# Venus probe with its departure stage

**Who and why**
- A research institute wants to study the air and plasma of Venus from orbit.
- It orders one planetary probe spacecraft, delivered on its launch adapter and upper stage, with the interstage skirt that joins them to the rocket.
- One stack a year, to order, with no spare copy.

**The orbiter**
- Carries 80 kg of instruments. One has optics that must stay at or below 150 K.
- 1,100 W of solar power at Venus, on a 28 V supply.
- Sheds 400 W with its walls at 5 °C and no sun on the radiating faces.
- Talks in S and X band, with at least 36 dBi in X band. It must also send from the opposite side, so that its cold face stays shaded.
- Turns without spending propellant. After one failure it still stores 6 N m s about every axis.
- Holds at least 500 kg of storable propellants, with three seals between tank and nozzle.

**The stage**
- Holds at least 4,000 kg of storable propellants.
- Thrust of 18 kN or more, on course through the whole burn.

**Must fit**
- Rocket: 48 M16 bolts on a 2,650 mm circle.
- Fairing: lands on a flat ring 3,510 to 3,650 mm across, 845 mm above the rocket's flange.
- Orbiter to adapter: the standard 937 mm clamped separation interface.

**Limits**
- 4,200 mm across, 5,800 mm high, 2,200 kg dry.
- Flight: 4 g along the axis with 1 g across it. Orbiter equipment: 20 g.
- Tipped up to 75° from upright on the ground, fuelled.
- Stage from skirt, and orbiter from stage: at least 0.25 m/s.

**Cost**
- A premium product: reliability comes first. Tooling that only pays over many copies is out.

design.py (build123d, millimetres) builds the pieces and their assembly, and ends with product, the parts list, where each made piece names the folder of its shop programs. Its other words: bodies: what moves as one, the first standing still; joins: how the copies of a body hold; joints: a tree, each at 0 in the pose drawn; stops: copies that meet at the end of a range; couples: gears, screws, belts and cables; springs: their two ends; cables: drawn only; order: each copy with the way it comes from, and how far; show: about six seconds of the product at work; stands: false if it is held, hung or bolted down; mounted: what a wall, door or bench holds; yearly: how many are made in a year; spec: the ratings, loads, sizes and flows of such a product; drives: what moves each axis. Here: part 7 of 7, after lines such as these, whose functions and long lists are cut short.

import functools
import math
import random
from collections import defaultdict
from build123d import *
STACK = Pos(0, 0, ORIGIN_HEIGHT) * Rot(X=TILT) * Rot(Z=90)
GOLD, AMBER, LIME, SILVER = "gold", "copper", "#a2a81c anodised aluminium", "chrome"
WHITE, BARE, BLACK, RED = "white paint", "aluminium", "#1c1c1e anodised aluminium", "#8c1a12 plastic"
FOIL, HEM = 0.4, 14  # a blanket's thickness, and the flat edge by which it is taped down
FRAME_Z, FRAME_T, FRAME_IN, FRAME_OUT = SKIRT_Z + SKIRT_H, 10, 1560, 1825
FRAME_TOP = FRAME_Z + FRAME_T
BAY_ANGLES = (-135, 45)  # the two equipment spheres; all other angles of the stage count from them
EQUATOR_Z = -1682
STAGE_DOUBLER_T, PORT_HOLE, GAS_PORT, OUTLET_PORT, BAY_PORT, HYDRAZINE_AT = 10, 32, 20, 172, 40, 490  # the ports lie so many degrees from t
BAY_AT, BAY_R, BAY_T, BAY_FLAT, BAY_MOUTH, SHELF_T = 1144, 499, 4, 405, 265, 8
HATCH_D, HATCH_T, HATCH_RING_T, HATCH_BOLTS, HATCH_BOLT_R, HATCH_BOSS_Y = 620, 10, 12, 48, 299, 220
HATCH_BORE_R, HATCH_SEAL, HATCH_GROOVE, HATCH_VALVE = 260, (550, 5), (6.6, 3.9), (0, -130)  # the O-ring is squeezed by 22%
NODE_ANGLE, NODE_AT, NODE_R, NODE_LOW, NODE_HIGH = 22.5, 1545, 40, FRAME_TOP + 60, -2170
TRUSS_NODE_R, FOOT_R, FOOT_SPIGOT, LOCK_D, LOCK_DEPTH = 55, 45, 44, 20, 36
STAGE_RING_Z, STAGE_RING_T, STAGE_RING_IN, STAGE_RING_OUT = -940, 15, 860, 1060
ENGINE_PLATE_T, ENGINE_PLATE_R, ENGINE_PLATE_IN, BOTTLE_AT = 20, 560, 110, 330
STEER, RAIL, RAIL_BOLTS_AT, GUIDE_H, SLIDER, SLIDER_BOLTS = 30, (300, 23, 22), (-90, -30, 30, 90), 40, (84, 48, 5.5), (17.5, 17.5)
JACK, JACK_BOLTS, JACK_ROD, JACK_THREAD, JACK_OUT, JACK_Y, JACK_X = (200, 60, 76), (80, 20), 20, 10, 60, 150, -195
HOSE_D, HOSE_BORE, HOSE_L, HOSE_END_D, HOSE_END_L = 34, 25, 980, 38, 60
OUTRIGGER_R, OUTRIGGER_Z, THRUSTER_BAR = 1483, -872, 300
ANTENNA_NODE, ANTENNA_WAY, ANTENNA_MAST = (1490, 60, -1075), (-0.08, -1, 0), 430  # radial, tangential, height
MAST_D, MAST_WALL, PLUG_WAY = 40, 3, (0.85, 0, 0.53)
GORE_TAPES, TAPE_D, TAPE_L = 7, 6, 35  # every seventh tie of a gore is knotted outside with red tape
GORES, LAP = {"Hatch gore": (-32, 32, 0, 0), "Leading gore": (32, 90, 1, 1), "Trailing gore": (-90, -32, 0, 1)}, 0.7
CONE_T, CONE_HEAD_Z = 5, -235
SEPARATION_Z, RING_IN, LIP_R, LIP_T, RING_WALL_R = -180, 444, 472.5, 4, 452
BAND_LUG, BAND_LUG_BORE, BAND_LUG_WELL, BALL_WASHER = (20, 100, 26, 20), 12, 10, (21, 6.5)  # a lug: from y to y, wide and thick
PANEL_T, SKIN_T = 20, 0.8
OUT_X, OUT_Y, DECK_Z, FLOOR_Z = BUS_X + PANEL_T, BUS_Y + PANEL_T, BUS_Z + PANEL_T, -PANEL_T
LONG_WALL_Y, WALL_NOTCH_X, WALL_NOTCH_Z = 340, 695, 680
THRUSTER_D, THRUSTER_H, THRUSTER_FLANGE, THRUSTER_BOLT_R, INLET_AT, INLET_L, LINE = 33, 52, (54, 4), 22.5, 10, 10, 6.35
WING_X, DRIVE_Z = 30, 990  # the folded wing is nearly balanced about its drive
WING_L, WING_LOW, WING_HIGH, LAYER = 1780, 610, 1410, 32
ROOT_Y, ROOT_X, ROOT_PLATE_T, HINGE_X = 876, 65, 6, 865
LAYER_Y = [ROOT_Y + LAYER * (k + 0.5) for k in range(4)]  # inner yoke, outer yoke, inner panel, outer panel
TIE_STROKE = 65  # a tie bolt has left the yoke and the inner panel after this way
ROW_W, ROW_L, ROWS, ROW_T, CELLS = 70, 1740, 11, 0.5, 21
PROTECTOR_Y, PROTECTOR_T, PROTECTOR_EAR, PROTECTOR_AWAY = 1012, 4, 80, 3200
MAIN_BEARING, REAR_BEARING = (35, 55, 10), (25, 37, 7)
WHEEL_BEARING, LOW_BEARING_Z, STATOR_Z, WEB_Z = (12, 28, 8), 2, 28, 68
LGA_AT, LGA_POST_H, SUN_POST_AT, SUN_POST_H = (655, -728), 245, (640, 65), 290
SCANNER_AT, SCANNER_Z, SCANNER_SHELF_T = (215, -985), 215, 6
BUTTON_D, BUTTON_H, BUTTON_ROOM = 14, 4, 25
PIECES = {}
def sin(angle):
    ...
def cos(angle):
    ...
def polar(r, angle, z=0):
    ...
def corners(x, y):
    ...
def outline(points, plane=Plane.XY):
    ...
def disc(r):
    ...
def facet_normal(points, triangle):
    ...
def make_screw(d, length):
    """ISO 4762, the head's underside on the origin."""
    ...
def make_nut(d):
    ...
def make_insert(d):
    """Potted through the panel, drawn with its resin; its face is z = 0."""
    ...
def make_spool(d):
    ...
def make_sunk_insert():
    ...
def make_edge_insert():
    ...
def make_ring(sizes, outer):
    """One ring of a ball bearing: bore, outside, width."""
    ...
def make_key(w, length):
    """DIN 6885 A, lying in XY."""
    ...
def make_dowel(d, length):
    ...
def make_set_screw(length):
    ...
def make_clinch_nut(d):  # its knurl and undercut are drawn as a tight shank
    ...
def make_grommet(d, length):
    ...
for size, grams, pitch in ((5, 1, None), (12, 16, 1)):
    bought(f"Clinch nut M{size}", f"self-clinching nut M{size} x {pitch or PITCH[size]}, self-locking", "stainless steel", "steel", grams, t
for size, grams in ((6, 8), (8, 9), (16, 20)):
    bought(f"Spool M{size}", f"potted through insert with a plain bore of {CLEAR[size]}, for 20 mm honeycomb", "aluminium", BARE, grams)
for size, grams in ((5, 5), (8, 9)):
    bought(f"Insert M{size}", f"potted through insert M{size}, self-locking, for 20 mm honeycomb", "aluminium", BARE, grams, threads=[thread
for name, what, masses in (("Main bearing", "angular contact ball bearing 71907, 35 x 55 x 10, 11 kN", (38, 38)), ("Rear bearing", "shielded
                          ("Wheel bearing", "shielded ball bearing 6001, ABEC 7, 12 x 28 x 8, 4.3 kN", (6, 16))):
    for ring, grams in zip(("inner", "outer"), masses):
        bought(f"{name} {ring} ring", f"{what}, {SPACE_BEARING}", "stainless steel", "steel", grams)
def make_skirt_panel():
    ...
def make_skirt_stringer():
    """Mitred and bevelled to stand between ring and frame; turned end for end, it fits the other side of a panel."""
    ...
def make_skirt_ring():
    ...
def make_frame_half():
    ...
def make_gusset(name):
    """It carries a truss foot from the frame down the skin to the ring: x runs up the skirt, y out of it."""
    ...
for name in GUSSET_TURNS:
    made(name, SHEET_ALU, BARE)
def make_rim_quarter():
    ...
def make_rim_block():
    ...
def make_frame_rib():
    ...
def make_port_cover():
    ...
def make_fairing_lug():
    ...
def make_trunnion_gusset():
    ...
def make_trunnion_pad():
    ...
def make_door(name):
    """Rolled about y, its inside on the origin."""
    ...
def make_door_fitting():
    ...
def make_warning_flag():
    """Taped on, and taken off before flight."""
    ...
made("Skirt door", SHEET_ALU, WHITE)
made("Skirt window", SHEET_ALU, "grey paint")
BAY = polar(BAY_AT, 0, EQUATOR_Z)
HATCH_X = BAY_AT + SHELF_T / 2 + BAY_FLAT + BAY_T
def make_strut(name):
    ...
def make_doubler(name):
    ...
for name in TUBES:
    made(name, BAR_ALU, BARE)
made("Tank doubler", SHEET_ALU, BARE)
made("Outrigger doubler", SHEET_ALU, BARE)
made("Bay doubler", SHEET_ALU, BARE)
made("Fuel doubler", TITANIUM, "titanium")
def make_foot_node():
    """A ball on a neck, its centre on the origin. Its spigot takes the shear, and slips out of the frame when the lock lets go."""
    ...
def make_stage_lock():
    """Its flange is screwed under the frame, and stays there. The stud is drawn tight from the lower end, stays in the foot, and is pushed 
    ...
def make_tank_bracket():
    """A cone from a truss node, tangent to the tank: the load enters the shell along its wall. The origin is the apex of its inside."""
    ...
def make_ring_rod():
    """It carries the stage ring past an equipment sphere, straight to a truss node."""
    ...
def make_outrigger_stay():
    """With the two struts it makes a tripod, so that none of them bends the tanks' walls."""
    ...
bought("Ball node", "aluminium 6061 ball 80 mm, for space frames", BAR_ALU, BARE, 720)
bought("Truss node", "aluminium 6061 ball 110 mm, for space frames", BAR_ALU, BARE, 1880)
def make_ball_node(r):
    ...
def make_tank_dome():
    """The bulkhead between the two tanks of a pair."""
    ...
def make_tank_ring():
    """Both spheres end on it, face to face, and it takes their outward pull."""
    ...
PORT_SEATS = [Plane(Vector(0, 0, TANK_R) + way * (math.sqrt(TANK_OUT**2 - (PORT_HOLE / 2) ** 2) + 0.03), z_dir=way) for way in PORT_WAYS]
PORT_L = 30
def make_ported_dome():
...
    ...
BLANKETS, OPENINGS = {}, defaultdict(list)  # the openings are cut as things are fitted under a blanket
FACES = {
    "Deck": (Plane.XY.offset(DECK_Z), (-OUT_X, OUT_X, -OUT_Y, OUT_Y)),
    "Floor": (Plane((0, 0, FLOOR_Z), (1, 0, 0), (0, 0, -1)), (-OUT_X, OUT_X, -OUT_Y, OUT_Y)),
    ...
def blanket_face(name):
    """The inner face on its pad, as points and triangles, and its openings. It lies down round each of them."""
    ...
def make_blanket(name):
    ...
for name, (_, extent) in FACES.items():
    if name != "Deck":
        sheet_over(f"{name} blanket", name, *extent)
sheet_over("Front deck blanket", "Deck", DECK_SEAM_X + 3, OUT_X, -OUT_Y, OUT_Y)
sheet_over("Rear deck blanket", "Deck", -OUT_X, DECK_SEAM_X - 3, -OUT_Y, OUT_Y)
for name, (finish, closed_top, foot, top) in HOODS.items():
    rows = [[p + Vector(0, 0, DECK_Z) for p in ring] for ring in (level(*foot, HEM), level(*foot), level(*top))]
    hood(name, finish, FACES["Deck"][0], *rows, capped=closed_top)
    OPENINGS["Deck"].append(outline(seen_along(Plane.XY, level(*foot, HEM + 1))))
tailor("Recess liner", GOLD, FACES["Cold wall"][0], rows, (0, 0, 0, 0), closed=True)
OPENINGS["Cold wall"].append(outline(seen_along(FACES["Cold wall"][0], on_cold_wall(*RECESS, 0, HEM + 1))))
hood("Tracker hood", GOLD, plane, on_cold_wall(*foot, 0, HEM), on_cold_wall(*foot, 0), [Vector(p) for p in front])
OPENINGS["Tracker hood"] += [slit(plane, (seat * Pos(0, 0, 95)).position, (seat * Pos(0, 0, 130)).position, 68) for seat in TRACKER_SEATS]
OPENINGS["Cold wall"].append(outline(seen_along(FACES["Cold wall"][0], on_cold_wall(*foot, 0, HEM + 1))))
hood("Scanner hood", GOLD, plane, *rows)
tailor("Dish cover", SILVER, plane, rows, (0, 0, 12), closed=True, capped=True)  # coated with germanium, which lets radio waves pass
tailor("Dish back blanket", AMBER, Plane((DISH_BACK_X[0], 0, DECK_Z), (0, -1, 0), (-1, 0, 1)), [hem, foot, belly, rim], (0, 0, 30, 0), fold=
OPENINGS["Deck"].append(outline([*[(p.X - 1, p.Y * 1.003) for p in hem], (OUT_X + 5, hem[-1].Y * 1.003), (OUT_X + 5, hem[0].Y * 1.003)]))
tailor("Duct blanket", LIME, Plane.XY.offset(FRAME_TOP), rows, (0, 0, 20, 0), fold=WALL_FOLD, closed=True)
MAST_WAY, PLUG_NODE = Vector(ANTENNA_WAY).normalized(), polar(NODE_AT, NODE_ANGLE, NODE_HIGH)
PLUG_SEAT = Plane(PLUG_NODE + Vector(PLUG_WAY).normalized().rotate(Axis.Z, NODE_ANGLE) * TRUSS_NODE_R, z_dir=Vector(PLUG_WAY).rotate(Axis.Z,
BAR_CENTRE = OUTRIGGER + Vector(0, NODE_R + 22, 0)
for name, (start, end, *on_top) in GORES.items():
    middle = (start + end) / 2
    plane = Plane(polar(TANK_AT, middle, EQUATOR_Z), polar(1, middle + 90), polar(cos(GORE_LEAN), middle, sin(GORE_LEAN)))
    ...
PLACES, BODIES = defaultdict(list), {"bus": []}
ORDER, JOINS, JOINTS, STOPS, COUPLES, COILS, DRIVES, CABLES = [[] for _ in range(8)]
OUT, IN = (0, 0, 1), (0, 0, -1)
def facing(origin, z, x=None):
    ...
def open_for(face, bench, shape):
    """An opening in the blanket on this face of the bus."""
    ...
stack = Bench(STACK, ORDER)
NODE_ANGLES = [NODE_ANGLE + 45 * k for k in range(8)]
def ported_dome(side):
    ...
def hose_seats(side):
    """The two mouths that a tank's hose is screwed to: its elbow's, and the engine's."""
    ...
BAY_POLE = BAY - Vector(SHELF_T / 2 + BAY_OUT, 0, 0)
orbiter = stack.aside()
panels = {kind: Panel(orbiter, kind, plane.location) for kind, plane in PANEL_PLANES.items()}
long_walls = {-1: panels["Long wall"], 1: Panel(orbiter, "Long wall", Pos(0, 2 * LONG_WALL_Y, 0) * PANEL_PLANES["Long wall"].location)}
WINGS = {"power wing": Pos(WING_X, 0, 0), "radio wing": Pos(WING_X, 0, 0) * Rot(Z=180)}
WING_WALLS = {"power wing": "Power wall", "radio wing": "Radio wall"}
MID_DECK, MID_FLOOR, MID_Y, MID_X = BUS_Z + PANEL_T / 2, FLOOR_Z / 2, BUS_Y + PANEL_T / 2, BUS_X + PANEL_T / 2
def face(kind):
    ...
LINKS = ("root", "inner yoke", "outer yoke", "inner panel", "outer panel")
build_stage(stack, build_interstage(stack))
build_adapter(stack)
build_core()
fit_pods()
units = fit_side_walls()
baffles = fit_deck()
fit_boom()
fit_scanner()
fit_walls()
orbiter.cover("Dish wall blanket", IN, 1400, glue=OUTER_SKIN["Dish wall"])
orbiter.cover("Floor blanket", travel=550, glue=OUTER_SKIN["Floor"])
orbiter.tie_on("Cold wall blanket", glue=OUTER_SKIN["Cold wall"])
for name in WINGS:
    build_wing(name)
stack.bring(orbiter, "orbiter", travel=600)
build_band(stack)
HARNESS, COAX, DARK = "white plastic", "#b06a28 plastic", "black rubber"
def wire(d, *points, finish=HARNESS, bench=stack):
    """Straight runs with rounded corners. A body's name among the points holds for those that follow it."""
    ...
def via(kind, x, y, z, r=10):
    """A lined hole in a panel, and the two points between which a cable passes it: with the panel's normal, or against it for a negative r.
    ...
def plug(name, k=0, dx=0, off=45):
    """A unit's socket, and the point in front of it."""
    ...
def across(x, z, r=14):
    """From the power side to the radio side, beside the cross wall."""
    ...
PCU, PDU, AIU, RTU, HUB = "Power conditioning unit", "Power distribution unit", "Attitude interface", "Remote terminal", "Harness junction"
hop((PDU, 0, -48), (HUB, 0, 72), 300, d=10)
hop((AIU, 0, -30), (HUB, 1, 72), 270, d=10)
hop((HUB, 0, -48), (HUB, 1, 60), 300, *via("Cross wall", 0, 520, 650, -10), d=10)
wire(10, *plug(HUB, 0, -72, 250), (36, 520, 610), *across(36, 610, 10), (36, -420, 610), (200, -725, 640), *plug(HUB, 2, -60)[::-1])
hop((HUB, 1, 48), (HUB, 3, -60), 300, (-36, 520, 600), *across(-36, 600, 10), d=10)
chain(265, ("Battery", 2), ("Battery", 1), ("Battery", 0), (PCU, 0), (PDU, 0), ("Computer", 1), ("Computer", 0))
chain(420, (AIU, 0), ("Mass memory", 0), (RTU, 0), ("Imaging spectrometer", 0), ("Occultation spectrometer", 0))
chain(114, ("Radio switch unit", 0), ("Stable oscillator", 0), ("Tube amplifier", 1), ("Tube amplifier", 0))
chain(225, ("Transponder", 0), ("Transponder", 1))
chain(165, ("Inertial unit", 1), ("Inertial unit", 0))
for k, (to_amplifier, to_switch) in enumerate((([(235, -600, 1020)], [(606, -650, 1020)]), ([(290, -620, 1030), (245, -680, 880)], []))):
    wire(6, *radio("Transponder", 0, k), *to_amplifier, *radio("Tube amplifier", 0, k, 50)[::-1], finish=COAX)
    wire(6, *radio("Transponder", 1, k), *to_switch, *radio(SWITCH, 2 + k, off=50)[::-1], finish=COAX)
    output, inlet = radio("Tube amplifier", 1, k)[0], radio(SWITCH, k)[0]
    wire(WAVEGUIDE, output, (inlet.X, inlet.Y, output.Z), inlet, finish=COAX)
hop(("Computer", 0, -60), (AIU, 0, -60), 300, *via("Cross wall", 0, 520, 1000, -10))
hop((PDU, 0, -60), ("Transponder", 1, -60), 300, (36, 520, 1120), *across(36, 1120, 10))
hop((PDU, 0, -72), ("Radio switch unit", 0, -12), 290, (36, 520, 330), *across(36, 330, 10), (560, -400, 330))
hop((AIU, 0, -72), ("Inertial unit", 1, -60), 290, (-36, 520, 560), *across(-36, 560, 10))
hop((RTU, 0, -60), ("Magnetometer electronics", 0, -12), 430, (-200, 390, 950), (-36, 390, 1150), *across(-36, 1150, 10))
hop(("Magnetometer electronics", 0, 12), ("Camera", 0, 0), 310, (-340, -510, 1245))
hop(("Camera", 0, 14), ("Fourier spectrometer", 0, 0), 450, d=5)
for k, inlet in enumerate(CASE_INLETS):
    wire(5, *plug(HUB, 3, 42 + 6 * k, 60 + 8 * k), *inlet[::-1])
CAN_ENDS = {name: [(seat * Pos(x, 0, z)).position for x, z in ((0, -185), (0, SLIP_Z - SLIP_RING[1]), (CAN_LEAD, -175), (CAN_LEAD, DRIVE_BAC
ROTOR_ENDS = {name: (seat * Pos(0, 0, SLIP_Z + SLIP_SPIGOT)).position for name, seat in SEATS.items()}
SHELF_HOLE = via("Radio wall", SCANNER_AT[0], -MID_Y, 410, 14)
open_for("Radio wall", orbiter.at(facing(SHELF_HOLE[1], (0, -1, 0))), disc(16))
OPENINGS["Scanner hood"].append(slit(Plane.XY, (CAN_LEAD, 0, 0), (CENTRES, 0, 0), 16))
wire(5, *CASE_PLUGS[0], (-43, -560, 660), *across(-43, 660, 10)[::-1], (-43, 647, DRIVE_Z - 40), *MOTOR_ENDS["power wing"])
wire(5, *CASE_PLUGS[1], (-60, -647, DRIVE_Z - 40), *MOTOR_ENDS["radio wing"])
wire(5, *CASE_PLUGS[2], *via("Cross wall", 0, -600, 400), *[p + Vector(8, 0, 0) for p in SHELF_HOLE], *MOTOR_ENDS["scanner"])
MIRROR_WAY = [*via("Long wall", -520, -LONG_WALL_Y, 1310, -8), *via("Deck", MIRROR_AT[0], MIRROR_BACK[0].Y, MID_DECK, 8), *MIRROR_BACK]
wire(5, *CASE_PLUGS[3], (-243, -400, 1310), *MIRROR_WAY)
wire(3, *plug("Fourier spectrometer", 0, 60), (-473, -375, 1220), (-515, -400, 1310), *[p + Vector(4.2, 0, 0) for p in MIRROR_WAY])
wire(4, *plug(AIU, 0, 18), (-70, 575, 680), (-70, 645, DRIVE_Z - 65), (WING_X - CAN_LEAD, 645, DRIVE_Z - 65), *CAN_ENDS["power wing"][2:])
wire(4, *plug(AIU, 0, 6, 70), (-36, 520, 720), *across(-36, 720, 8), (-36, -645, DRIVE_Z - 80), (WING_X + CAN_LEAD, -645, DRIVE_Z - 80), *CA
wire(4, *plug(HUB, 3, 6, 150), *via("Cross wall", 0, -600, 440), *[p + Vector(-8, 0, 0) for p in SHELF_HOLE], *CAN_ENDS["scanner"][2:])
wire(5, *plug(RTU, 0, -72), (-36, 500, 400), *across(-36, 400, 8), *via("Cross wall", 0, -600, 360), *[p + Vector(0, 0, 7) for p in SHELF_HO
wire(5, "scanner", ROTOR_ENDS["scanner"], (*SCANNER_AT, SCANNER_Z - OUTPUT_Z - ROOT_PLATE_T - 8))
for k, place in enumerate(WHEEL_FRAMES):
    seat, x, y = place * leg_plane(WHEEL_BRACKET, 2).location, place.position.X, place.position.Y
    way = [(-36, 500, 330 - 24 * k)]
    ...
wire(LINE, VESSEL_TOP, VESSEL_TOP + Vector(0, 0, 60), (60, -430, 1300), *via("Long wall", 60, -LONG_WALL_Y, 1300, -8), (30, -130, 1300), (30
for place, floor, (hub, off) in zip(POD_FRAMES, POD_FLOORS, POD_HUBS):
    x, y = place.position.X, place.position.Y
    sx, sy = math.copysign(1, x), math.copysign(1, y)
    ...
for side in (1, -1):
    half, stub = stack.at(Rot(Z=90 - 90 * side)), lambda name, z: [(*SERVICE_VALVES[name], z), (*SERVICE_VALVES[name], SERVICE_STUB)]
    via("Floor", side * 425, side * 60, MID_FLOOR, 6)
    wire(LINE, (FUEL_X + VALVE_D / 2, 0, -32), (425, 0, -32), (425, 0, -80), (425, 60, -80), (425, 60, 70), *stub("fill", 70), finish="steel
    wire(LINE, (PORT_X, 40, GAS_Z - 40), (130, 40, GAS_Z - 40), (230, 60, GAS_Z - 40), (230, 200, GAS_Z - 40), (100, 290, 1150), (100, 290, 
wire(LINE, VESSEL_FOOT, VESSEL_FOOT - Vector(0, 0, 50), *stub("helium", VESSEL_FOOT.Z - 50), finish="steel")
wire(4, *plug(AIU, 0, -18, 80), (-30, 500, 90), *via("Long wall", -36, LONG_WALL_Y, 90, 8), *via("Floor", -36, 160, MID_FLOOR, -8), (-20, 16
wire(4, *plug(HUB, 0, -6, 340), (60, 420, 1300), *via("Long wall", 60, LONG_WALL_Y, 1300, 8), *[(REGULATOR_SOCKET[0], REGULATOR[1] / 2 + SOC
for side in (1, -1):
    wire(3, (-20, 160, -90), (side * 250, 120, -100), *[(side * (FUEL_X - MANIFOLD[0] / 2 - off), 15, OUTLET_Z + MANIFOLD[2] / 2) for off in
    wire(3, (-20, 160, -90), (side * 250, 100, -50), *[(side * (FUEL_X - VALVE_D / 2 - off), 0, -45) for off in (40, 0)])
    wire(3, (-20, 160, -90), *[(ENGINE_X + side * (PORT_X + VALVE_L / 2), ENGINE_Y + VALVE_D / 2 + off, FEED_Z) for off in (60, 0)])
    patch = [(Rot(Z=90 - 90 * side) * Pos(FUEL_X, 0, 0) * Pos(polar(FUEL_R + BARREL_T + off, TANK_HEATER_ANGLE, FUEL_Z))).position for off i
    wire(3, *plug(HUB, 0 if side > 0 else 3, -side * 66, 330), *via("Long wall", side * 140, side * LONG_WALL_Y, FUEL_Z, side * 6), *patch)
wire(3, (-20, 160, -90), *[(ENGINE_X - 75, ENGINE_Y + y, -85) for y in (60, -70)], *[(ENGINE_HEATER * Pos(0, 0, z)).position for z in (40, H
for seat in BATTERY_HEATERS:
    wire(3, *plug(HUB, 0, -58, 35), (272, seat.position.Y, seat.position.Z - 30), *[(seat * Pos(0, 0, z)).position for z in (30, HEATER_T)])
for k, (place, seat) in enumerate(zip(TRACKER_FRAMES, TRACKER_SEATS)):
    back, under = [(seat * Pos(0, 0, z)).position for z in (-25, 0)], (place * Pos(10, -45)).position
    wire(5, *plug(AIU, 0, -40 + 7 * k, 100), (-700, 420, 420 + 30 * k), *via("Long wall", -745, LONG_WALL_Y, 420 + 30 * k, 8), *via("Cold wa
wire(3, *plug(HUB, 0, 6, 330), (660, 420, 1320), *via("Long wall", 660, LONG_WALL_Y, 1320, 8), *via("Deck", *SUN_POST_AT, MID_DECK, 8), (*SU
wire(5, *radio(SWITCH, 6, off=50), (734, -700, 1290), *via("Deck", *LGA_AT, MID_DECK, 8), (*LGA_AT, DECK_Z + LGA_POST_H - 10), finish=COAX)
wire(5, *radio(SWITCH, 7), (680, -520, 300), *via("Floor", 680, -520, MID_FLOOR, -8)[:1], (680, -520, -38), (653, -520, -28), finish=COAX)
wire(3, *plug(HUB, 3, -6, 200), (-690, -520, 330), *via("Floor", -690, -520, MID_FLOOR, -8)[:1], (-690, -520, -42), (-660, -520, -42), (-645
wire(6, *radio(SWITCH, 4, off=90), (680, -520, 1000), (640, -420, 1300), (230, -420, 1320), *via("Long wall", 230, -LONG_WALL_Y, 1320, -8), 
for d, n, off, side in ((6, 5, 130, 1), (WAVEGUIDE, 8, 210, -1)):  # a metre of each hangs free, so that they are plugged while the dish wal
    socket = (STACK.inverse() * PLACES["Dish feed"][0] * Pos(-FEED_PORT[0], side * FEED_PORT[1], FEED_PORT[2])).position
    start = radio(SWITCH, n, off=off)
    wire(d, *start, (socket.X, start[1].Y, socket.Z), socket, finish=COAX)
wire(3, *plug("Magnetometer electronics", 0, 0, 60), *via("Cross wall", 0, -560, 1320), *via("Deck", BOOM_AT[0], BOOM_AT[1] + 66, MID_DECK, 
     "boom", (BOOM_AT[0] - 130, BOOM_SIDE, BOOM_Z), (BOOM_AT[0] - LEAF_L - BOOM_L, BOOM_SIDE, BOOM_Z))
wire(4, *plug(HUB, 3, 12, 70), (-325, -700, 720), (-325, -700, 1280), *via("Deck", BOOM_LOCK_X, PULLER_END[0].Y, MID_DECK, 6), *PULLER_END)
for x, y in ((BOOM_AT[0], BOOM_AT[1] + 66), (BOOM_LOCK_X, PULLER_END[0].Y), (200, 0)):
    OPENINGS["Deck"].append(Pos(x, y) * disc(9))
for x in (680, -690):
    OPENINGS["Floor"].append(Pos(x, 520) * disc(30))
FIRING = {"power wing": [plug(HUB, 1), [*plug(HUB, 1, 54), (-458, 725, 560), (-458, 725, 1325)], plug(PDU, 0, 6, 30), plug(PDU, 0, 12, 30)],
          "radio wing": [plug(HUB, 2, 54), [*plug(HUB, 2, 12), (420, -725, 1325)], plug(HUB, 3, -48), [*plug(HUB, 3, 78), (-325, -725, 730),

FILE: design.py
for name, place in WINGS.items():
    wing, (root, inner_yoke, outer_yoke, inner, outer) = stack.at(place), [f"{name} {link}" for link in LINKS]
    local = lambda points: [(place.inverse() * Pos(p)).position for p in points]
    side, y, x = (1 if name == "power wing" else -1), LAYER_Y, HINGE_X - 75
    start = [*plug(PCU, 0, -60 * side, 90), *([] if side > 0 else [(36, 520, 860), *across(36, 860, 10)]), *CAN_ENDS[name][:2]]
    wire(6, *start)
    wire(6, root, *local([ROTOR_ENDS[name]]), (0, ROOT_Y - 8, DRIVE_Z), inner_yoke, (0, y[0], ROOT_Z + 50), (36, y[0], ARM_FOOT.Z + 34), (x - 30, y[0], ARM_HEAD.Z + 4), (x, y[0] - 15, WING_HIGH - 50), (x, y[0] - 15, TOP_LINE + 30),
         outer_yoke, (x, y[1] + 15.5, TOP_LINE + 30), (x, y[1] + 15.5, WING_HIGH - 60), (x, y[1] - 15, WING_LOW + 90), (x, y[1] - 15, LOW_LINE - 30), inner, (x, y[2], LOW_LINE - 30), (x, y[2], WING_LOW), bench=wing)
    wire(6, inner, (-x, y[2], WING_HIGH), (-x, y[2] - 6, TOP_LINE + 30), outer, (-x, y[3] + 6, TOP_LINE + 30), (-x, y[3], WING_HIGH), bench=wing)
    for n, (u, z) in enumerate(HOLD_DOWNS):
        hole = local(via(WING_WALLS[name], WING_X + side * (u + math.copysign(50, u)), side * MID_Y, min(z, 1325), -6 * side))
        source = FIRING[name][n]
        front = Vector(WING_X + side * (u + math.copysign(50, u)), source[1].Y, min(z, 1325))
        past_tie = [(u + math.copysign(50, u), ROOT_Y - 4, z)] * (z > DRIVE_Z)
        wire(3, *local([*source, front]), *hole, *past_tie, (u + math.copysign(50, u), y[1] - 16, z), (u + math.copysign(13, u), y[1] - 16, z), bench=wing)
        open_for(WING_WALLS[name], orbiter.at(place * facing(hole[1], (0, 1, 0))), disc(8))
    for body, k, lead, near, far in ((inner, 2, x, WING_LOW + 7, WING_HIGH - 7), (outer, 3, -x, WING_HIGH - 7, WING_LOW + 7)):
        cells, out = y[k] + (2 * k - 5) * (PANEL_T / 2 + 1.2), math.copysign(14, near - far)
        onward = [(-x, cells, far), (-x, cells, far - out), (-x, y[k], far - out)] * (body == inner)
        for end in (ROW_L / 2 + 2, -ROW_L / 2 - 2):  # plus and minus of the cell rows
            wire(2, body, (lead, y[k], near + out), (lead, cells, near + out), (lead, cells, near), (end, cells, near), (end, cells, far), *onward, bench=wing)
    # Three closed loops of steel rope keep the hinge lines in step; the turns by which they are fast to their pulleys are not drawn
    for end, k, bodies in ((ROPE_X, 1, (inner_yoke, outer_yoke, inner)), (-ROPE_X, 2, (outer_yoke, inner, outer))):
        a, b = [Vector(end, ROOT_Y + n * LAYER, TOP_LINE if n % 2 else LOW_LINE) for n in (k, k + 1)]
        for strand in (Vector(0, way * (PULLEY_R + ROPE / 2), 0) for way in (1, -1)):
            wire(ROPE, bodies[0], a + strand, bodies[1], (a + b) / 2 + strand, bodies[2], b + strand, finish="steel", bench=wing)
    for way in (1, -1):
        guides, leaves_at, r = [(u, y[0] + 4 * way, z) for u, z in ROPE_CORNERS], 67 * way + 15, ROOT_PULLEY_R + ROPE / 2
        guides = [Vector(guides[0]) - Vector(0, 0, 16), *guides, Vector(guides[1]) + Vector(0, 0, 16)]
        first = (guides[0].X, ROOT_Y + r * sin(leaves_at), ROOT_Z + r * cos(leaves_at))
        last = (-ROPE_X, ROOT_Y + LAYER + way * (PULLEY_R + ROPE / 2), TOP_LINE)
        wire(ROPE, root, first, inner_yoke, *guides, outer_yoke, last, finish="steel", bench=wing)


def cone_cable(d, spots, *more, finish=DARK):
    wire(d, *[on_cone(a, z, CLIP_H).position for a, z in spots], *more, finish=finish)


for k, z in enumerate(CABLE_RINGS):
    ring = [on_cone(a, z, CLIP_H) for a in range(0, 361, 10)]
    CABLES.append({"d": CONE_CABLE_D, "finish": DARK, "through": [["bus", stack.at(place).point(), stack.at(place).way((1, 0, 0))] for place in ring]})
for a in CABLE_DROPS:
    cone_cable(4, [(a, z) for z in (CABLE_RINGS[1] - 6, *DROP_CLIPS, DROP_CLIPS[-1] - 40)], finish=COAX)
UMBILICAL_X = -545
panels["Floor"].pot("Umbilical socket", face("Floor").at(Pos(UMBILICAL_X, 0)), 30)
OPENINGS["Floor"].append(Pos(UMBILICAL_X, 0) * disc(22))
cone_cable(CONE_CABLE_D, [(180, CABLE_RINGS[0] + 8), (180, CONE_HEAD_Z - 70)], (UMBILICAL_X, 0, -220), (UMBILICAL_X, 0, FLOOR_Z - 34))
wire(CONE_CABLE_D, (UMBILICAL_X, 0, 0), (UMBILICAL_X, 0, 60), (-745, 200, 330), *via("Long wall", -745, LONG_WALL_Y, 330, -10), (-700, 520, 400), *plug(HUB, 1, -48, 90)[::-1], finish=DARK)
for turn, bolt in zip((0, 180), PLACES["Separation bolt"]):
    cone_cable(3, [(turn + 17, z) for z in (CABLE_RINGS[0] + 6, CONE_HEAD_Z - 70)], *[(STACK.inverse() * bolt * Pos(0, 0, z)).position for z in (80, 42)])
    for side in (1, -1):  # a lanyard ties each half of the parted bolt to its lug
        end, eye = side * (BAND_LUG[1] + 20), Vector(BAND_BOLT_X + BAND_LUG[2] / 2, side * 50, SEPARATION_Z)
        wire(1.5, (BAND_BOLT_X + 7.5 + 2.5 * side, end, eye.Z), (eye.X + 10, end, eye.Z), eye + Vector(10, 0, 0), eye, finish="steel", bench=stack.at(Rot(Z=turn)))

OUT_OF_BAY = [BAY_POLE - Vector(off, 0, 0) for off in (24, 50)]
RISER = [*OUT_OF_BAY, (612, 0, EQUATOR_Z + 120), (612, 0, -1270)]

for k, angle in enumerate(BAY_ANGLES):
    side = stack.at(Rot(Z=angle))
    lay = functools.partial(wire, bench=side)
    beside = lambda y, x=1: [(x * 575, y * 170, EQUATOR_Z), (x * 530, y * 205, EQUATOR_Z - 110)]
    unit = BAY + Vector(SHELF_T / 2 + STAGE_UNITS["Stage computer"][1][2], 0, 0)
    lay(10, BAY_POLE + Vector(12, 0, 0), (800, 0, EQUATOR_Z), *[(u, 303, EQUATOR_Z + 175) for u in (1060, 1320)], (1500, 150, EQUATOR_Z + 85), unit + Vector(50, 0, 0), unit)
    to_block = lambda off: [(300, 500, -1000 + off), (0, 900, -1000 + off), (65, 1300, -960 + off), *[(80 + 2 * off, BAR_CENTRE.Y - back, OUTRIGGER_Z) for back in (70, 25)]]
    lay(5, *RISER, *to_block(6))
    flask_side = Vector(HYDRAZINE_AT, HYDRAZINE_R, EQUATOR_Z - ENGINE_PLATE_T / 2 - FLASK_NECK - HYDRAZINE_R)
    lay(LINE, flask_side, flask_side + Vector(0, 80, 0), (560, 240, EQUATOR_Z - 40), (560, 240, -1270), *to_block(-6), finish="steel")
    lay(5, *RISER, (900, 0, -1130), (1400, 0, -1052), *[Vector(ANTENNA_NODE) + MAST_WAY * s + Vector(0, 0, MAST_D / 2 + 3) for s in (70, ANTENNA_MAST + 36)], finish=COAX)
    lay(10, *OUT_OF_BAY, *beside(1), (560, 280, -2100), (1000, 450, -2200), *[PLUG_SEAT.from_local_coords((0, 0, 15)) + polar(off, NODE_ANGLE + 90) for off in (75, 14)])
    bottle_top = Vector(BOTTLE_AT, 0, EQUATOR_Z + ENGINE_PLATE_T / 2 + FLASK_NECK + 2 * BOTTLE_R + BOTTLE_HEAD[1])
    lay(3, *RISER, bottle_top + Vector(120, 0, 40), bottle_top + Vector(0, 0, 40), bottle_top)
    for way in (1, -1):
        gas = [(ported_dome(way) * PORT_SEATS[0].location * Pos(0, 0, PORT_L + z)).position for z in (0, 30)]
        source = (-way if k else way) * BOTTLE_AT  # like tanks lie diagonally, so the second pair's lines cross over
        lay(8, *gas, (way * 600, 620, -1020), (way * 400, 400, -1020 + 20 * way), *[(source, BOTTLE_HEAD[0] / 2 + off, bottle_top.Z - 20) for off in (80, 0)], finish="steel")
        fixed, moving = [side.at(seat.offset(HOSE_END_L).location) for seat in hose_seats(way)]  # the feed hose flexes over its whole length
        CABLES.append({"d": HOSE_D, "finish": "steel", "through": [["bus", fixed.point(), fixed.way(OUT)], ["stage engine", moving.point(), moving.way(IN)]]})
    locks = [[polar(r, a, z) for r, z in ((NODE_AT, FRAME_Z - 145), (NODE_AT, FRAME_Z - 185), (1400, FRAME_Z - 185))] for a in NODE_ANGLES]
    lay(6, *OUT_OF_BAY, *beside(1), (560, 280, -2100), (900, 380, -2300), (1300, 540, FRAME_Z - 100), locks[0][2])  # it pulls off as the stage leaves
    lay(6, *[lock[2] for lock in locks[:5]])
    for lock in locks[:4]:
        lay(4, *lock[::-1])
    if k:
        way_out = [(Rot(Z=-angle) * CONE_HOLE * Pos(0, 0, z)).position for z in (-70, 4, 26)]
        lay(CONE_CABLE_D, *RISER, *way_out, (Rot(Z=-angle) * on_cone(13, CABLE_RINGS[0], CLIP_H)).position, finish=DARK)
    else:
        lay(14, *OUT_OF_BAY, (605, 0, EQUATOR_Z + 40), *[(u, -95 - 70 * (abs(u) < 300), EQUATOR_Z + 22) for u in (540, 200, -200, -540)], (-605, 0, EQUATOR_Z + 40), *[(-p.X, 0, p.Z) for p in OUT_OF_BAY[::-1]])
        lay(8, *OUT_OF_BAY, *beside(-1), (380, -200, ENGINE_Z - 90), "stage engine", (190, 0, ENGINE_Z - 90), (CHAMBER_R + 30, 0, ENGINE_Z - 45), (CHAMBER_R, 0, ENGINE_Z - 45))
        upper, lower = [[(jack * Pos(JACK[0] / 2 + off, 0, z - JACK_AXIS)).position for off in (40, 0)] for jack, z in ((UPPER_JACK, DECK_UNDER), (LOWER_JACK, ENGINE_Z + GUIDE_H))]
        lay(8, *OUT_OF_BAY, (590, 110, EQUATOR_Z - 30), *upper)
        lay(8, *OUT_OF_BAY, *beside(1), (380, 230, ENGINE_Z - 70), "engine carriage", (100, 260, ENGINE_Z - 60), (-100, 260, ENGINE_Z - 40), *lower)
for angle in BAY_ANGLES:  # the lanyard of the middle valve's cap
    cover = stack.at(Rot(Z=angle) * facing((HATCH_X + HATCH_RING_T + HATCH_T, 0, EQUATOR_Z), (1, 0, 0), (0, 1, 0)))
    wire(5, (HATCH_VALVE[0], HATCH_VALVE[1] - 6, 8), (HATCH_VALVE[0], HATCH_VALVE[1] - 30, 4), (0, 15 - HATCH_BOLT_R, 3), finish=COAX, bench=cover)
for end in (-91, -102):  # the wrapped lanyards between stage and frame
    wire(14, polar(1625, -97, -2060), polar(1680, -97, -2280), polar(1715, end, FRAME_TOP + 60), polar(1715, end, FRAME_TOP), finish=LIME)
for name in GORES:
    (points, triangles, openings), pad_place = blanket_face(name), BLANKETS[name][0].location
    for tie in sorted({triangle[2] for triangle in triangles})[::GORE_TAPES]:
        out = sum((facet_normal(points, t) for t in triangles if t[2] == tie), Vector())
        knot = pad_place * facing(points[tie], out) * Rot(Z=50 * tie)
        if knot.position.Z < STAGE_RING_Z - 20 and not any(opening.is_inside((points[tie].X, points[tie].Y)) for opening in openings):
            for angle in BAY_ANGLES:
                wire(TAPE_D, (-TAPE_L, 0, TAPE_L), (0, 0, 0), (TAPE_L, 0, TAPE_L), finish=RED, bench=stack.at(Rot(Z=angle) * knot))


def sew_buttons(name):
    """One at each tie of a blanket, but for those at its hems and openings and behind the scanner; they follow it in the order."""
    (points, triangles, openings), sewing = blanket_face(name), orbiter.at(BLANKETS[name][0].location).aside()
    scanner = [Pos(SCANNER_AT[0], SCANNER_Z) * outline(corners(SENSOR_HEAD_R, SENSOR_L))] * (name == "Radio wall blanket")
    boxes, (_, _, y0, y1) = [opening.bounding_box() for opening in openings + scanner], FACES[BLANKETS[name][3]][1]
    free = lambda p: y0 + BUTTON_ROOM < p.Y < y1 - BUTTON_ROOM and all(max(b.min.X - p.X, p.X - b.max.X, b.min.Y - p.Y, p.Y - b.max.Y) > BUTTON_ROOM for b in boxes)
    ties = [points[k] for k in sorted({triangle[2] for triangle in triangles})]
    sewing.put("Blanket button", [Pos(p.X, p.Y, p.Z + FOIL + 0.03) for p in ties if free(p)], travel=8, sew=f"{name}-1")
    after = [step.get("put") for step in orbiter.steps].index([f"{name}-1"]) + 1
    orbiter.steps[after:after] = sewing.steps


for name in ("Front deck", "Rear deck", "Cold wall", "Power wall", "Radio wall"):
    sew_buttons(f"{name} blanket")


def copies(name, piece):
    return [place * piece for place in PLACES[name]]


if __name__ == "__main__":
    assembly = Compound(children=[
        *copies("Floor core", make_core("Floor")),  # Floor core
        *copies("Floor skin", make_skin("Floor")),  # Floor skin
        *copies("Deck core", make_core("Deck")),  # Deck core
        *copies("Deck skin", make_skin("Deck")),  # Deck skin
        *copies("Power wall core", make_core("Power wall")),  # Power wall core
        *copies("Power wall skin", make_skin("Power wall")),  # Power wall skin
        *copies("Radio wall core", make_core("Radio wall")),  # Radio wall core
        *copies("Radio wall skin", make_skin("Radio wall")),  # Radio wall skin
        *copies("Dish wall core", make_core("Dish wall")),  # Dish wall core
        *copies("Dish wall skin", make_skin("Dish wall")),  # Dish wall skin
        *copies("Cold wall core", make_core("Cold wall")),  # Cold wall core
        *copies("Cold wall skin", make_skin("Cold wall")),  # Cold wall skin
        *copies("Long wall core", make_core("Long wall")),  # Long wall core
        *copies("Long wall skin", make_skin("Long wall")),  # Long wall skin
        *copies("Cross wall core", make_core("Cross wall")),  # Cross wall core
        *copies("Cross wall skin", make_skin("Cross wall")),  # Cross wall skin
        *copies("Skirt ring", make_skirt_ring()),  # Skirt ring
        *copies("Skirt panel", make_skirt_panel()),  # Skirt panel
        *copies("Skirt stringer", make_skirt_stringer()),  # Skirt stringer
        *copies("Node gusset", make_gusset("Node gusset")),  # Node gusset
        *copies("Node web", make_gusset("Node web")),  # Node web
        *copies("Frame half", make_frame_half()),  # Frame half
        *copies("Rim quarter", make_rim_quarter()),  # Rim quarter
        *copies("Rim block", make_rim_block()),  # Rim block
        *copies("Port cover", make_port_cover()),  # Port cover
        *copies("Frame rib", make_frame_rib()),  # Frame rib
        *copies("Fairing lug", make_fairing_lug()),  # Fairing lug
        *copies("Trunnion gusset", make_trunnion_gusset()),  # Trunnion gusset
        *copies("Trunnion pad", make_trunnion_pad()),  # Trunnion pad
        *copies("Skirt door", make_door("Skirt door")),  # Skirt door
        *copies("Door fitting", make_door_fitting()),  # Door fitting
        *copies("Skirt window", make_door("Skirt window")),  # Skirt window
        *copies("Warning flag", make_warning_flag()),  # Warning flag
        *copies("Duct blanket", make_blanket("Duct blanket")),  # Duct blanket
        *copies("Foot node", make_foot_node()),  # Foot node
        *copies("Truss post", make_strut("Truss post")),  # Truss post
        *copies("Truss diagonal", make_strut("Truss diagonal")),  # Truss diagonal
        *copies("Truss node", make_ball_node(TRUSS_NODE_R)),  # Truss node
        *copies("Bay stub", make_strut("Bay stub")),  # Bay stub
        *copies("Tank bracket", make_tank_bracket()),  # Tank bracket
        *copies("Tank ring", make_tank_ring()),  # Tank ring
        *copies("Tank dome", make_tank_dome()),  # Tank dome
        *copies("Tank zone", make_tank_zone()),  # Tank zone
        *copies("Ported dome", make_ported_dome()),  # Ported dome
        *copies("Tank port", make_tank_port()),  # Tank port
        *copies("Fill valve", make_fill_valve()),  # Fill valve
        *copies("Feed elbow", make_feed_elbow()),  # Feed elbow
        *copies("Tank doubler", make_doubler("Tank doubler")),  # Tank doubler
        *copies("Sphere collar", make_strut("Sphere collar")),  # Sphere collar
        *copies("Bay dome", make_bay_dome()),  # Bay dome
        *copies("Bay connector", make_bay_connector()),  # Bay connector
        *copies("Bay shelf", make_bay_shelf()),  # Bay shelf
        *copies("Bay front", make_bay_front()),  # Bay front
        *copies("Bay doubler", make_doubler("Bay doubler")),  # Bay doubler
        *copies("Hatch ring", make_hatch_ring()),  # Hatch ring
        *copies("Ring rod", make_ring_rod()),  # Ring rod
        *copies("Pedestal", make_pedestal()),  # Pedestal
        *copies("Engine plate", make_engine_plate()),  # Engine plate
        *copies("Stage ring", make_stage_ring()),  # Stage ring
        *copies("Outrigger strut", make_strut("Outrigger strut")),  # Outrigger strut
        *copies("Outrigger doubler", make_doubler("Outrigger doubler")),  # Outrigger doubler
        *copies("Outrigger stay", make_outrigger_stay()),  # Outrigger stay
        *copies("Ball node", make_ball_node(NODE_R)),  # Ball node
        *copies("Stage thruster block", make_stage_thruster_block()),  # Stage thruster block
        *copies("Antenna strut", make_strut("Antenna strut")),  # Antenna strut
        *copies("Antenna mast", make_antenna_mast()),  # Antenna mast
        *copies("Stage antenna", make_stage_antenna()),  # Stage antenna
        *copies("Stage plug", make_stage_plug()),  # Stage plug
        *copies("Engine carriage", make_engine_carriage()),  # Engine carriage
        *copies("Engine block", make_engine_block()),  # Engine block
        *copies("Engine rail", make_engine_rail()),  # Engine rail
        *copies("Screw M6x30, thread lock", make_screw(6, 30)),  # Screw M6x30, thread lock
        *copies("Stage engine", make_stage_engine()),  # Stage engine
        *copies("Engine actuator", make_engine_actuator()),  # Engine actuator
        *copies("Actuator rod", make_actuator_rod()),  # Actuator rod
        *copies("Hydrazine tank", make_hydrazine_tank()),  # Hydrazine tank
        *copies("Feed hose end", make_feed_hose_end()),  # Feed hose end
        *copies("Stage bottle", make_stage_bottle()),  # Stage bottle
        *copies("Stage computer", make_stage_unit("Stage computer")),  # Stage computer
        *copies("Screw M5x12, thread lock", make_screw(5, 12)),  # Screw M5x12, thread lock
        *copies("Hatch seal", make_o_ring(*HATCH_SEAL)),  # Hatch seal
        *copies("Hatch cover", make_hatch_cover()),  # Hatch cover
        *copies("Purge boss", make_purge_boss()),  # Purge boss
        *copies("Purge valve", make_purge_valve()),  # Purge valve
        *copies("Screw M6x20, thread lock", make_screw(6, 20)),  # Screw M6x20, thread lock
        *copies("Stage battery", make_stage_unit("Stage battery")),  # Stage battery
        *copies("Stage lock", make_stage_lock()),  # Stage lock
        *copies("Trailing gore", make_blanket("Trailing gore")),  # Trailing gore
        *copies("Hatch gore", make_blanket("Hatch gore")),  # Hatch gore
        *copies("Leading gore", make_blanket("Leading gore")),  # Leading gore
        *copies("Adapter cone", make_adapter_cone()),  # Adapter cone
        *copies("Head ring", make_head_ring()),  # Head ring
        *copies("Dowel 6x14", make_dowel(6, 14)),  # Dowel 6x14
        *copies("Separation pusher", make_separation_pusher()),  # Separation pusher
        *copies("Nut M8, thread lock", make_nut(8)),  # Nut M8, thread lock
        *copies("Cable tag", make_cable_tag()),  # Cable tag
        *copies("Grommet 14x5", make_grommet(14, 5)),  # Grommet 14x5
        *copies("Cone bracket", make_cone_bracket()),  # Cone bracket
        *copies("Screw M12x30, thread lock", make_screw(12, 30)),  # Screw M12x30, thread lock
        *copies("Wheel bracket", make_wheel_bracket()),  # Wheel bracket
        *copies("Insert M5", make_insert(5)),  # Insert M5
        *copies("Screw M5x16", make_screw(5, 16)),  # Screw M5x16
        *copies("Wheel base", make_wheel_base()),  # Wheel base
        *copies("Wheel seal", make_wheel_seal()),  # Wheel seal
        *copies("Socket", make_socket()),  # Socket

        *copies("Wheel vent", make_wheel_vent()),  # Wheel vent
        *copies("Board spacer", make_board_spacer()),  # Board spacer
        *copies("Thermal pad", make_thermal_pad()),  # Thermal pad
        *copies("Wheel board", make_board()),  # Wheel board
        *copies("Screw M3x12, thread lock", make_screw(3, 12)),  # Screw M3x12, thread lock
        *copies("Wheel column", make_wheel_column()),  # Wheel column
        *copies("Wheel bearing outer ring", make_ring(WHEEL_BEARING, True)),  # Wheel bearing outer ring
        *copies("Wheel bearing inner ring", make_ring(WHEEL_BEARING, False)),  # Wheel bearing inner ring
        *copies("Wheel stator", make_wheel_stator()),  # Wheel stator
        *copies("Wheel shaft", make_wheel_shaft()),  # Wheel shaft
        *copies("Wheel rotor", make_wheel_rotor()),  # Wheel rotor
        *copies("Shaft end washer", make_shaft_end_washer()),  # Shaft end washer
        *copies("Wave spring", make_wave_spring()),  # Wave spring
        *copies("Bearing cap", make_bearing_cap()),  # Bearing cap
        *copies("Screw M3x10, thread lock", make_screw(3, 10)),  # Screw M3x10, thread lock
        *copies("Screw M4x10, thread lock", make_screw(4, 10)),  # Screw M4x10, thread lock
        *copies("Wheel spacer", make_wheel_spacer()),  # Wheel spacer
        *copies("Wheel key", make_key(3, 10)),  # Wheel key
        *copies("Flywheel", make_flywheel()),  # Flywheel
        *copies("Wheel cover", make_wheel_cover()),  # Wheel cover
        *copies("Screw M4x6, thread lock", make_screw(4, 6)),  # Screw M4x6, thread lock
        *copies("Ring cleat", make_ring_cleat()),  # Ring cleat
        *copies("Spool M6", make_spool(6)),  # Spool M6
        *copies("Screw M6x50, thread lock", make_screw(6, 50)),  # Screw M6x50, thread lock
        *copies("Nut M6, thread lock", make_nut(6)),  # Nut M6, thread lock
        *copies("Helium vessel", make_helium_vessel()),  # Helium vessel
        *copies("Sunk insert", make_sunk_insert()),  # Sunk insert
        *copies("Edge insert", make_edge_insert()),  # Edge insert
        *copies("Screw M6x25", make_screw(6, 25)),  # Screw M6x25
        *copies("Spool M8", make_spool(8)),  # Spool M8
        *copies("Screw M8x30, thread lock", make_screw(8, 30)),  # Screw M8x30, thread lock
        *copies("Main engine", make_main_engine()),  # Main engine
        *copies("Insert M8", make_insert(8)),  # Insert M8
        *copies("Screw M8x20", make_screw(8, 20)),  # Screw M8x20
        *copies("Tank beam", make_tank_beam()),  # Tank beam
        *copies("Screw M8x25", make_screw(8, 25)),  # Screw M8x25
        *copies("Fuel barrel", make_fuel_barrel()),  # Fuel barrel
        *copies("Tank vane", make_tank_vane()),  # Tank vane
        *copies("Fuel dome", make_fuel_dome()),  # Fuel dome
        *copies("Fuel doubler", make_doubler("Fuel doubler")),  # Fuel doubler
        *copies("Tank boss", make_tank_boss()),  # Tank boss
        *copies("Propellant trap", make_propellant_trap()),  # Propellant trap
        *copies("Outlet pipe", make_outlet_pipe()),  # Outlet pipe
        *copies("Lock nut", make_lock_nut()),  # Lock nut
        *copies("Tank strap", make_tank_strap()),  # Tank strap
        *copies("Strap block", make_strap_block()),  # Strap block
        *copies("Screw M6x20", make_screw(6, 20)),  # Screw M6x20
        *copies("Pressure regulator", make_pressure_regulator()),  # Pressure regulator
        *copies("Screw M5x10, thread lock", make_screw(5, 10)),  # Screw M5x10, thread lock
        *copies("Propellant manifold", make_propellant_manifold()),  # Propellant manifold
        *copies("Feed pipe", make_feed_pipe(1)),  # Feed pipe
        *copies("Long feed pipe", make_feed_pipe(-1)),  # Long feed pipe
        *copies("Line heater", make_heater("Line heater")),  # Line heater
        *copies("Battery heater", make_heater("Battery heater")),  # Battery heater
        *copies("Wall heater", make_heater("Wall heater")),  # Wall heater
        *copies("Tank heater", make_tank_heater()),  # Tank heater
        *copies("Tank valve", make_line_valve()),  # Tank valve
        *copies("Engine latch valve", make_line_valve()),  # Engine latch valve
        *copies("Service valve", make_service_valve()),  # Service valve
        *copies("Shield foil pack", make_shield_foil_pack(1)),  # Shield foil pack
        *copies("Wide shield foil pack", make_shield_foil_pack(-1)),  # Wide shield foil pack
        *copies("Gas pipe", make_gas_pipe()),  # Gas pipe
        *copies("Shield post", make_shield_post()),  # Shield post
        *copies("Heat shield", make_heat_shield(1)),  # Heat shield
        *copies("Wide heat shield", make_heat_shield(-1)),  # Wide heat shield
        *copies("Screw M5x8, thread lock", make_screw(5, 8)),  # Screw M5x8, thread lock
        *copies("Launch ring", make_launch_ring()),  # Launch ring
        *copies("Screw M8x40, thread lock", make_screw(8, 40)),  # Screw M8x40, thread lock
        *copies("Hoist fitting", make_hoist_fitting()),  # Hoist fitting
        *copies("Screw M6x25, thread lock", make_screw(6, 25)),  # Screw M6x25, thread lock
        *copies("Battery", make_unit("Battery")),  # Battery
        *copies("Power conditioning unit", make_unit("Power conditioning unit")),  # Power conditioning unit
        *copies("Power distribution unit", make_unit("Power distribution unit")),  # Power distribution unit
        *copies("Computer", make_unit("Computer")),  # Computer
        *copies("Imaging spectrometer", make_imaging_spectrometer()),  # Imaging spectrometer
        *copies("Occultation spectrometer", make_unit("Occultation spectrometer")),  # Occultation spectrometer
        *copies("Mass memory", make_unit("Mass memory")),  # Mass memory
        *copies("Remote terminal", make_unit("Remote terminal")),  # Remote terminal
        *copies("Attitude interface", make_unit("Attitude interface")),  # Attitude interface
        *copies("Transponder", make_unit("Transponder")),  # Transponder
        *copies("Tube amplifier", make_unit("Tube amplifier")),  # Tube amplifier
        *copies("Radio switch unit", make_unit("Radio switch unit")),  # Radio switch unit
        *copies("Stable oscillator", make_unit("Stable oscillator")),  # Stable oscillator
        *copies("Fourier spectrometer", make_fourier_spectrometer()),  # Fourier spectrometer
        *copies("Camera", make_unit("Camera")),  # Camera
        *copies("Inertial unit", make_unit("Inertial unit")),  # Inertial unit
        *copies("Harness junction", make_unit("Harness junction")),  # Harness junction
        *copies("Magnetometer electronics", make_unit("Magnetometer electronics")),  # Magnetometer electronics
        *copies("Driver case", make_driver_case()),  # Driver case
        *copies("Stepper board", make_board()),  # Stepper board
        *copies("Driver lid", make_driver_lid()),  # Driver lid
        *copies("Screw M3x8, thread lock", make_screw(3, 8)),  # Screw M3x8, thread lock
        *copies("Drive housing", make_drive_housing()),  # Drive housing
        *copies("Main bearing outer ring", make_ring(MAIN_BEARING, True)),  # Main bearing outer ring
        *copies("Main bearing inner ring", make_ring(MAIN_BEARING, False)),  # Main bearing inner ring
        *copies("Bearing retainer", make_bearing_retainer()),  # Bearing retainer
        *copies("Drive shaft", make_drive_shaft()),  # Drive shaft
        *copies("Drive key", make_key(5, 14)),  # Drive key
        *copies("Drive wheel", make_drive_wheel()),  # Drive wheel
        *copies("Rear bearing outer ring", make_ring(REAR_BEARING, True)),  # Rear bearing outer ring
        *copies("Rear bearing inner ring", make_ring(REAR_BEARING, False)),  # Rear bearing inner ring
        *copies("Drive lid", make_drive_lid()),  # Drive lid
        *copies("Geared stepper", make_geared_stepper()),  # Geared stepper
        *copies("Geared stepper output", make_geared_stepper_output()),  # Geared stepper output
        *copies("Screw M3x16, thread lock", make_screw(3, 16)),  # Screw M3x16, thread lock
        *copies("Drive pinion", make_drive_pinion()),  # Drive pinion
        *copies("Pinion set screw, thread lock", make_set_screw(4)),  # Pinion set screw, thread lock
        *copies("Screw M4x16, thread lock", make_screw(4, 16)),  # Screw M4x16, thread lock
        *copies("Resolver stator", make_resolver_stator()),  # Resolver stator
        *copies("Resolver rotor", make_resolver_rotor()),  # Resolver rotor
        *copies("Wrap can", make_wrap_can()),  # Wrap can
        *copies("Slip ring", make_slip_ring()),  # Slip ring
        *copies("Slip ring rotor", make_slip_ring_rotor()),  # Slip ring rotor
        *copies("Large dish", make_large_dish()),  # Large dish
        *copies("Dish ring", make_dish_ring()),  # Dish ring
        *copies("Dish rim", make_dish_rim()),  # Dish rim
        *copies("Dish hub", make_dish_hub()),  # Dish hub
        *copies("Strut foot", make_strut_foot()),  # Strut foot
        *copies("Dish strut", make_dish_strut()),  # Dish strut
        *copies("Small dish", make_small_dish()),  # Small dish
        *copies("Dish feed", make_dish_feed()),  # Dish feed
        *copies("Screw M6x16, thread lock", make_screw(6, 16)),  # Screw M6x16, thread lock
        *copies("Dish cover", make_blanket("Dish cover")),  # Dish cover
        *copies("Edge block", make_edge_block()),  # Edge block
        *copies("Spectrometer radiator", make_spectrometer_radiator()),  # Spectrometer radiator
        *copies("Radiator blanket", make_radiator_blanket()),  # Radiator blanket
        *copies("Radiator post", make_radiator_post()),  # Radiator post
        *copies("Thermal strap", make_thermal_strap()),  # Thermal strap
        *copies("Recess liner", make_blanket("Recess liner")),  # Recess liner
        *copies("Pod flange", make_pod_flange()),  # Pod flange
        *copies("Pod tube", make_pod_tube("Pod tube")),  # Pod tube
        *copies("Mirrored pod tube", make_pod_tube("Mirrored pod tube")),  # Mirrored pod tube
        *copies("Pod floor", make_pod_floor()),  # Pod floor
        *copies("Thruster", make_thruster()),  # Thruster
        *copies("Thruster cap", make_cap("Thruster")),  # Thruster cap
        *copies("Thruster foam", make_foam("Thruster")),  # Thruster foam
        *copies("Pod radiator", make_pod_radiator()),  # Pod radiator
        *copies("Grommet 30x20", make_grommet(30, 20)),  # Grommet 30x20
        *copies("Mirror frame", make_mirror_frame()),  # Mirror frame
        *copies("Mirror stepper", make_mirror_stepper()),  # Mirror stepper
        *copies("Mirror stepper shaft", make_mirror_stepper_shaft()),  # Mirror stepper shaft
        *copies("Screw M3x6, thread lock", make_screw(3, 6)),  # Screw M3x6, thread lock
        *copies("Scan mirror", make_scan_mirror()),  # Scan mirror
        *copies("Mirror set screw, thread lock", make_set_screw(10)),  # Mirror set screw, thread lock
        *copies("Dowel 4x10", make_dowel(4, 10)),  # Dowel 4x10
        *copies("Fold mirror", make_fold_mirror()),  # Fold mirror
        *copies("Mirror roof", make_mirror_roof()),  # Mirror roof
        *copies("Box baffle", make_baffle("Box baffle")),  # Box baffle
        *copies("Wide baffle", make_baffle("Wide baffle")),  # Wide baffle
        *copies("Slim baffle", make_baffle("Slim baffle")),  # Slim baffle
        *copies("Post foot", make_post_foot()),  # Post foot
        *copies("Antenna post", make_post(LGA_POST_H)),  # Antenna post
        *copies("Post cap", make_post_cap()),  # Post cap
        *copies("Screw M5x20", make_screw(5, 20)),  # Screw M5x20
        *copies("Sensor post", make_post(SUN_POST_H)),  # Sensor post
        *copies("Dish mast", make_dish_mast()),  # Dish mast
        *copies("Mast arm", make_mast_arm()),  # Mast arm
        *copies("Spectrometer hood", make_blanket("Spectrometer hood")),  # Spectrometer hood
        *copies("Mirror hood", make_blanket("Mirror hood")),  # Mirror hood
        *copies("Antenna hood", make_blanket("Antenna hood")),  # Antenna hood
        *copies("Sensor hood", make_blanket("Sensor hood")),  # Sensor hood
        *copies("Mast hood", make_blanket("Mast hood")),  # Mast hood
        *copies("Feed hood", make_blanket("Feed hood")),  # Feed hood
        *copies("Corner hood", make_blanket("Corner hood")),  # Corner hood
        *copies("Dish back blanket", make_blanket("Dish back blanket")),  # Dish back blanket
        *copies("Low-gain antenna", make_low_gain_antenna()),  # Low-gain antenna
        *copies("Sun sensor", make_sun_sensor()),  # Sun sensor
        *copies("Horn bracket", make_horn_bracket()),  # Horn bracket
        *copies("Feed horn", make_feed_horn()),  # Feed horn
        *copies("Spool M16", make_spool(16)),  # Spool M16
        *copies("Eye plate", make_eye_plate()),  # Eye plate
        *copies("Lifting eye", make_lifting_eye()),  # Lifting eye
        *copies("Boom spacer", make_boom_spacer()),  # Boom spacer
        *copies("Root fork", make_root_fork()),  # Root fork
        *copies("Screw M5x35", make_screw(5, 35)),  # Screw M5x35
        *copies("Boom cradle", make_boom_cradle()),  # Boom cradle
        *copies("Boom saddle", make_boom_saddle()),  # Boom saddle
        *copies("Clinch nut M12", make_clinch_nut(12)),  # Clinch nut M12
        *copies("Front deck blanket", make_blanket("Front deck blanket")),  # Front deck blanket
        *copies("Rear deck blanket", make_blanket("Rear deck blanket")),  # Rear deck blanket
        *copies("Hinge tongue", make_hinge_tongue()),  # Hinge tongue
        *copies("Boom", make_boom()),  # Boom
        *copies("Hinge bush", make_hinge_bush()),  # Hinge bush
        *copies("Floating tongue", make_floating_tongue()),  # Floating tongue
        *copies("Floating bush", make_floating_bush()),  # Floating bush
        *copies("Magnetometer", make_magnetometer()),  # Magnetometer
        *copies("Spring arbor", make_spring_arbor()),  # Spring arbor
        *copies("Root spring", make_spring("Root spring")),  # Root spring
        *copies("Hinge pin", make_hinge_pin()),  # Hinge pin
        *copies("Latch plunger", make_latch_plunger()),  # Latch plunger
        *copies("Hinge damper", make_hinge_damper()),  # Hinge damper
        *copies("Damper arm", make_damper_arm()),  # Damper arm
        *copies("Pin puller", make_pin_puller()),  # Pin puller
        *copies("Puller pin", make_puller_pin()),  # Puller pin
        *copies("Box baffle cap", make_cap("Box baffle")),  # Box baffle cap
        *copies("Box baffle foam", make_foam("Box baffle")),  # Box baffle foam
        *copies("Wide baffle cap", make_cap("Wide baffle")),  # Wide baffle cap
        *copies("Wide baffle foam", make_foam("Wide baffle")),  # Wide baffle foam
        *copies("Slim baffle cap", make_cap("Slim baffle")),  # Slim baffle cap
        *copies("Slim baffle foam", make_foam("Slim baffle")),  # Slim baffle foam
        *copies("Scanner shelf", make_scanner_shelf()),  # Scanner shelf
        *copies("Shelf gusset", make_shelf_gusset()),  # Shelf gusset
        *copies("Turntable", make_turntable()),  # Turntable
        *copies("Stop sleeve", make_stop_sleeve()),  # Stop sleeve
        *copies("Screw M5x20, thread lock", make_screw(5, 20)),  # Screw M5x20, thread lock
        *copies("Particle sensor", make_particle_sensor()),  # Particle sensor
        *copies("Screw M5x16, thread lock", make_screw(5, 16)),  # Screw M5x16, thread lock
        *copies("Sensor cap", make_cap("Sensor")),  # Sensor cap
        *copies("Sensor foam", make_foam("Sensor")),  # Sensor foam
        *copies("Scanner hood", make_blanket("Scanner hood")),  # Scanner hood
        *copies("Tall radiator", make_radiator("Tall radiator")),  # Tall radiator
        *copies("Stepped radiator", make_radiator("Stepped radiator")),  # Stepped radiator
        *copies("Square radiator", make_radiator("Square radiator")),  # Square radiator
        *copies("Small radiator", make_radiator("Small radiator")),  # Small radiator
        *copies("Side radiator", make_radiator("Side radiator")),  # Side radiator
        *copies("Wall radiator", make_radiator("Wall radiator")),  # Wall radiator
        *copies("Tracker bracket", make_tracker_bracket()),  # Tracker bracket
        *copies("Clinch nut M5", make_clinch_nut(5)),  # Clinch nut M5
        *copies("Star tracker", make_star_tracker()),  # Star tracker
        *copies("Screw M5x10", make_screw(5, 10)),  # Screw M5x10
        *copies("Tracker hood", make_blanket("Tracker hood")),  # Tracker hood
        *copies("Dish wall blanket", make_blanket("Dish wall blanket")),  # Dish wall blanket
        *copies("Floor blanket", make_blanket("Floor blanket")),  # Floor blanket
        *copies("Cold wall blanket", make_blanket("Cold wall blanket")),  # Cold wall blanket
        *copies("Hold-down plate", make_hold_down_plate()),  # Hold-down plate
        *copies("Hold-down post", make_hold_down_post()),  # Hold-down post
        *copies("Release nut", make_release_nut()),  # Release nut
        *copies("Power wall blanket", make_blanket("Power wall blanket")),  # Power wall blanket
        *copies("Root plate", make_root_plate()),  # Root plate
        *copies("Screw M5x14, thread lock", make_screw(5, 14)),  # Screw M5x14, thread lock
        *copies("Yoke tie", make_yoke_tie()),  # Yoke tie
        *copies("Yoke stub", make_yoke_stub()),  # Yoke stub
        *copies("Yoke arm", make_yoke_arm()),  # Yoke arm
        *copies("Rope idler", make_rope_idler()),  # Rope idler
        *copies("Hinge fork", make_hinge_fork()),  # Hinge fork
        *copies("Yoke link", make_yoke_link()),  # Yoke link
        *copies("Yoke lug", make_yoke_lug()),  # Yoke lug
        *copies("Inner panel core", make_core("Inner panel")),  # Inner panel core
        *copies("Solar panel skin", make_skin("Solar panel")),  # Solar panel skin
        *copies("Hold-down lug", make_hold_down_lug()),  # Hold-down lug
        *copies("Cell row", make_cell_row()),  # Cell row
        *copies("Mirror row", make_mirror_row()),  # Mirror row
        *copies("Outer panel core", make_core("Outer panel")),  # Outer panel core
        *copies("Root pulley", make_root_pulley()),  # Root pulley
        *copies("Hinge spring", make_spring("Hinge spring")),  # Hinge spring
        *copies("Pulley", make_pulley()),  # Pulley
        *copies("Tie bolt", make_tie_bolt()),  # Tie bolt
        *copies("Wing protector", make_wing_protector()),  # Wing protector
        *copies("Protector bush", make_protector_bush()),  # Protector bush
        *copies("Protector handle", make_protector_handle()),  # Protector handle
        *copies("Radio wall blanket", make_blanket("Radio wall blanket")),  # Radio wall blanket
        *copies("Band half", make_band_half()),  # Band half
        *copies("Band lug", make_band_lug()),  # Band lug
        *copies("Band shoe", make_band_shoe()),  # Band shoe
        *copies("Spherical washer", make_spherical_washer()),  # Spherical washer
        *copies("Separation bolt", make_separation_bolt()),  # Separation bolt
        *copies("Nut M10, thread lock", make_nut(10)),  # Nut M10, thread lock
        *copies("Band catcher", make_band_catcher()),  # Band catcher
        *copies("Slide washer", make_slide_washer()),  # Slide washer
        *copies("Extractor spring", make_extractor_spring()),  # Extractor spring
        *copies("Extractor rod", make_extractor_rod()),  # Extractor rod
        *copies("Grommet 20x20", make_grommet(20, 20)),  # Grommet 20x20
        *copies("Grommet 28x20", make_grommet(28, 20)),  # Grommet 28x20
        *copies("Grommet 16x20", make_grommet(16, 20)),  # Grommet 16x20
        *copies("Grommet 24x20", make_grommet(24, 20)),  # Grommet 24x20
        *copies("Grommet 12x20", make_grommet(12, 20)),  # Grommet 12x20
        *copies("Umbilical socket", make_umbilical_socket()),  # Umbilical socket
        *copies("Blanket button", make_blanket_button()),  # Blanket button
    ])

RELEASES = {joint["name"]: TIE_STROKE for joint in JOINTS if joint.get("comes_out")}
SPIN = [f"wheel {k + 1}" for k in range(4)]
product = {
    "name": "On its Fregat stage",
    "yearly": 1,
    "pieces": PIECES,
    "bodies": BODIES,
    "joins": JOINS,
    "joints": JOINTS,
    "stops": STOPS,
    "couples": COUPLES,
    "springs": COILS,
    "drives": DRIVES,
    "cables": CABLES,
    "order": ORDER,
    "stands": False,
    "mounted": ["Skirt ring-1"],  # bolted to the tilting stand, or to the rocket
    "show": [
        {"move": {f"{name} protector": PROTECTOR_AWAY for name in WINGS}, "seconds": 0.8},
        {"move": {**RELEASES, "boom pin": 60}, "seconds": 0.3},
        {"move": {"power wing root hinge": 90, "radio wing root hinge": 90, "boom": 90}, "seconds": 2.2},
        {"move": {"power wing": 100, "radio wing": -100, "scanner": 90, "mirror": 90, "engine x": STEER, "engine y": -STEER, **dict.fromkeys(SPIN, 720)}, "seconds": 1.4},
        {"move": {"power wing": -80, "radio wing": 80, "scanner": -90, "mirror": -90, "engine x": -STEER, "engine y": STEER, **dict.fromkeys(SPIN, 1800)}, "seconds": 1.8},
    ],
    "spec": {"grams": 1900000, "volts": 28, "watts": 1100},  # the wings' power at Venus; the mass is an estimate: orbiter 700, adapter 60, stage 900 and interstage 250 kg, all dry
}
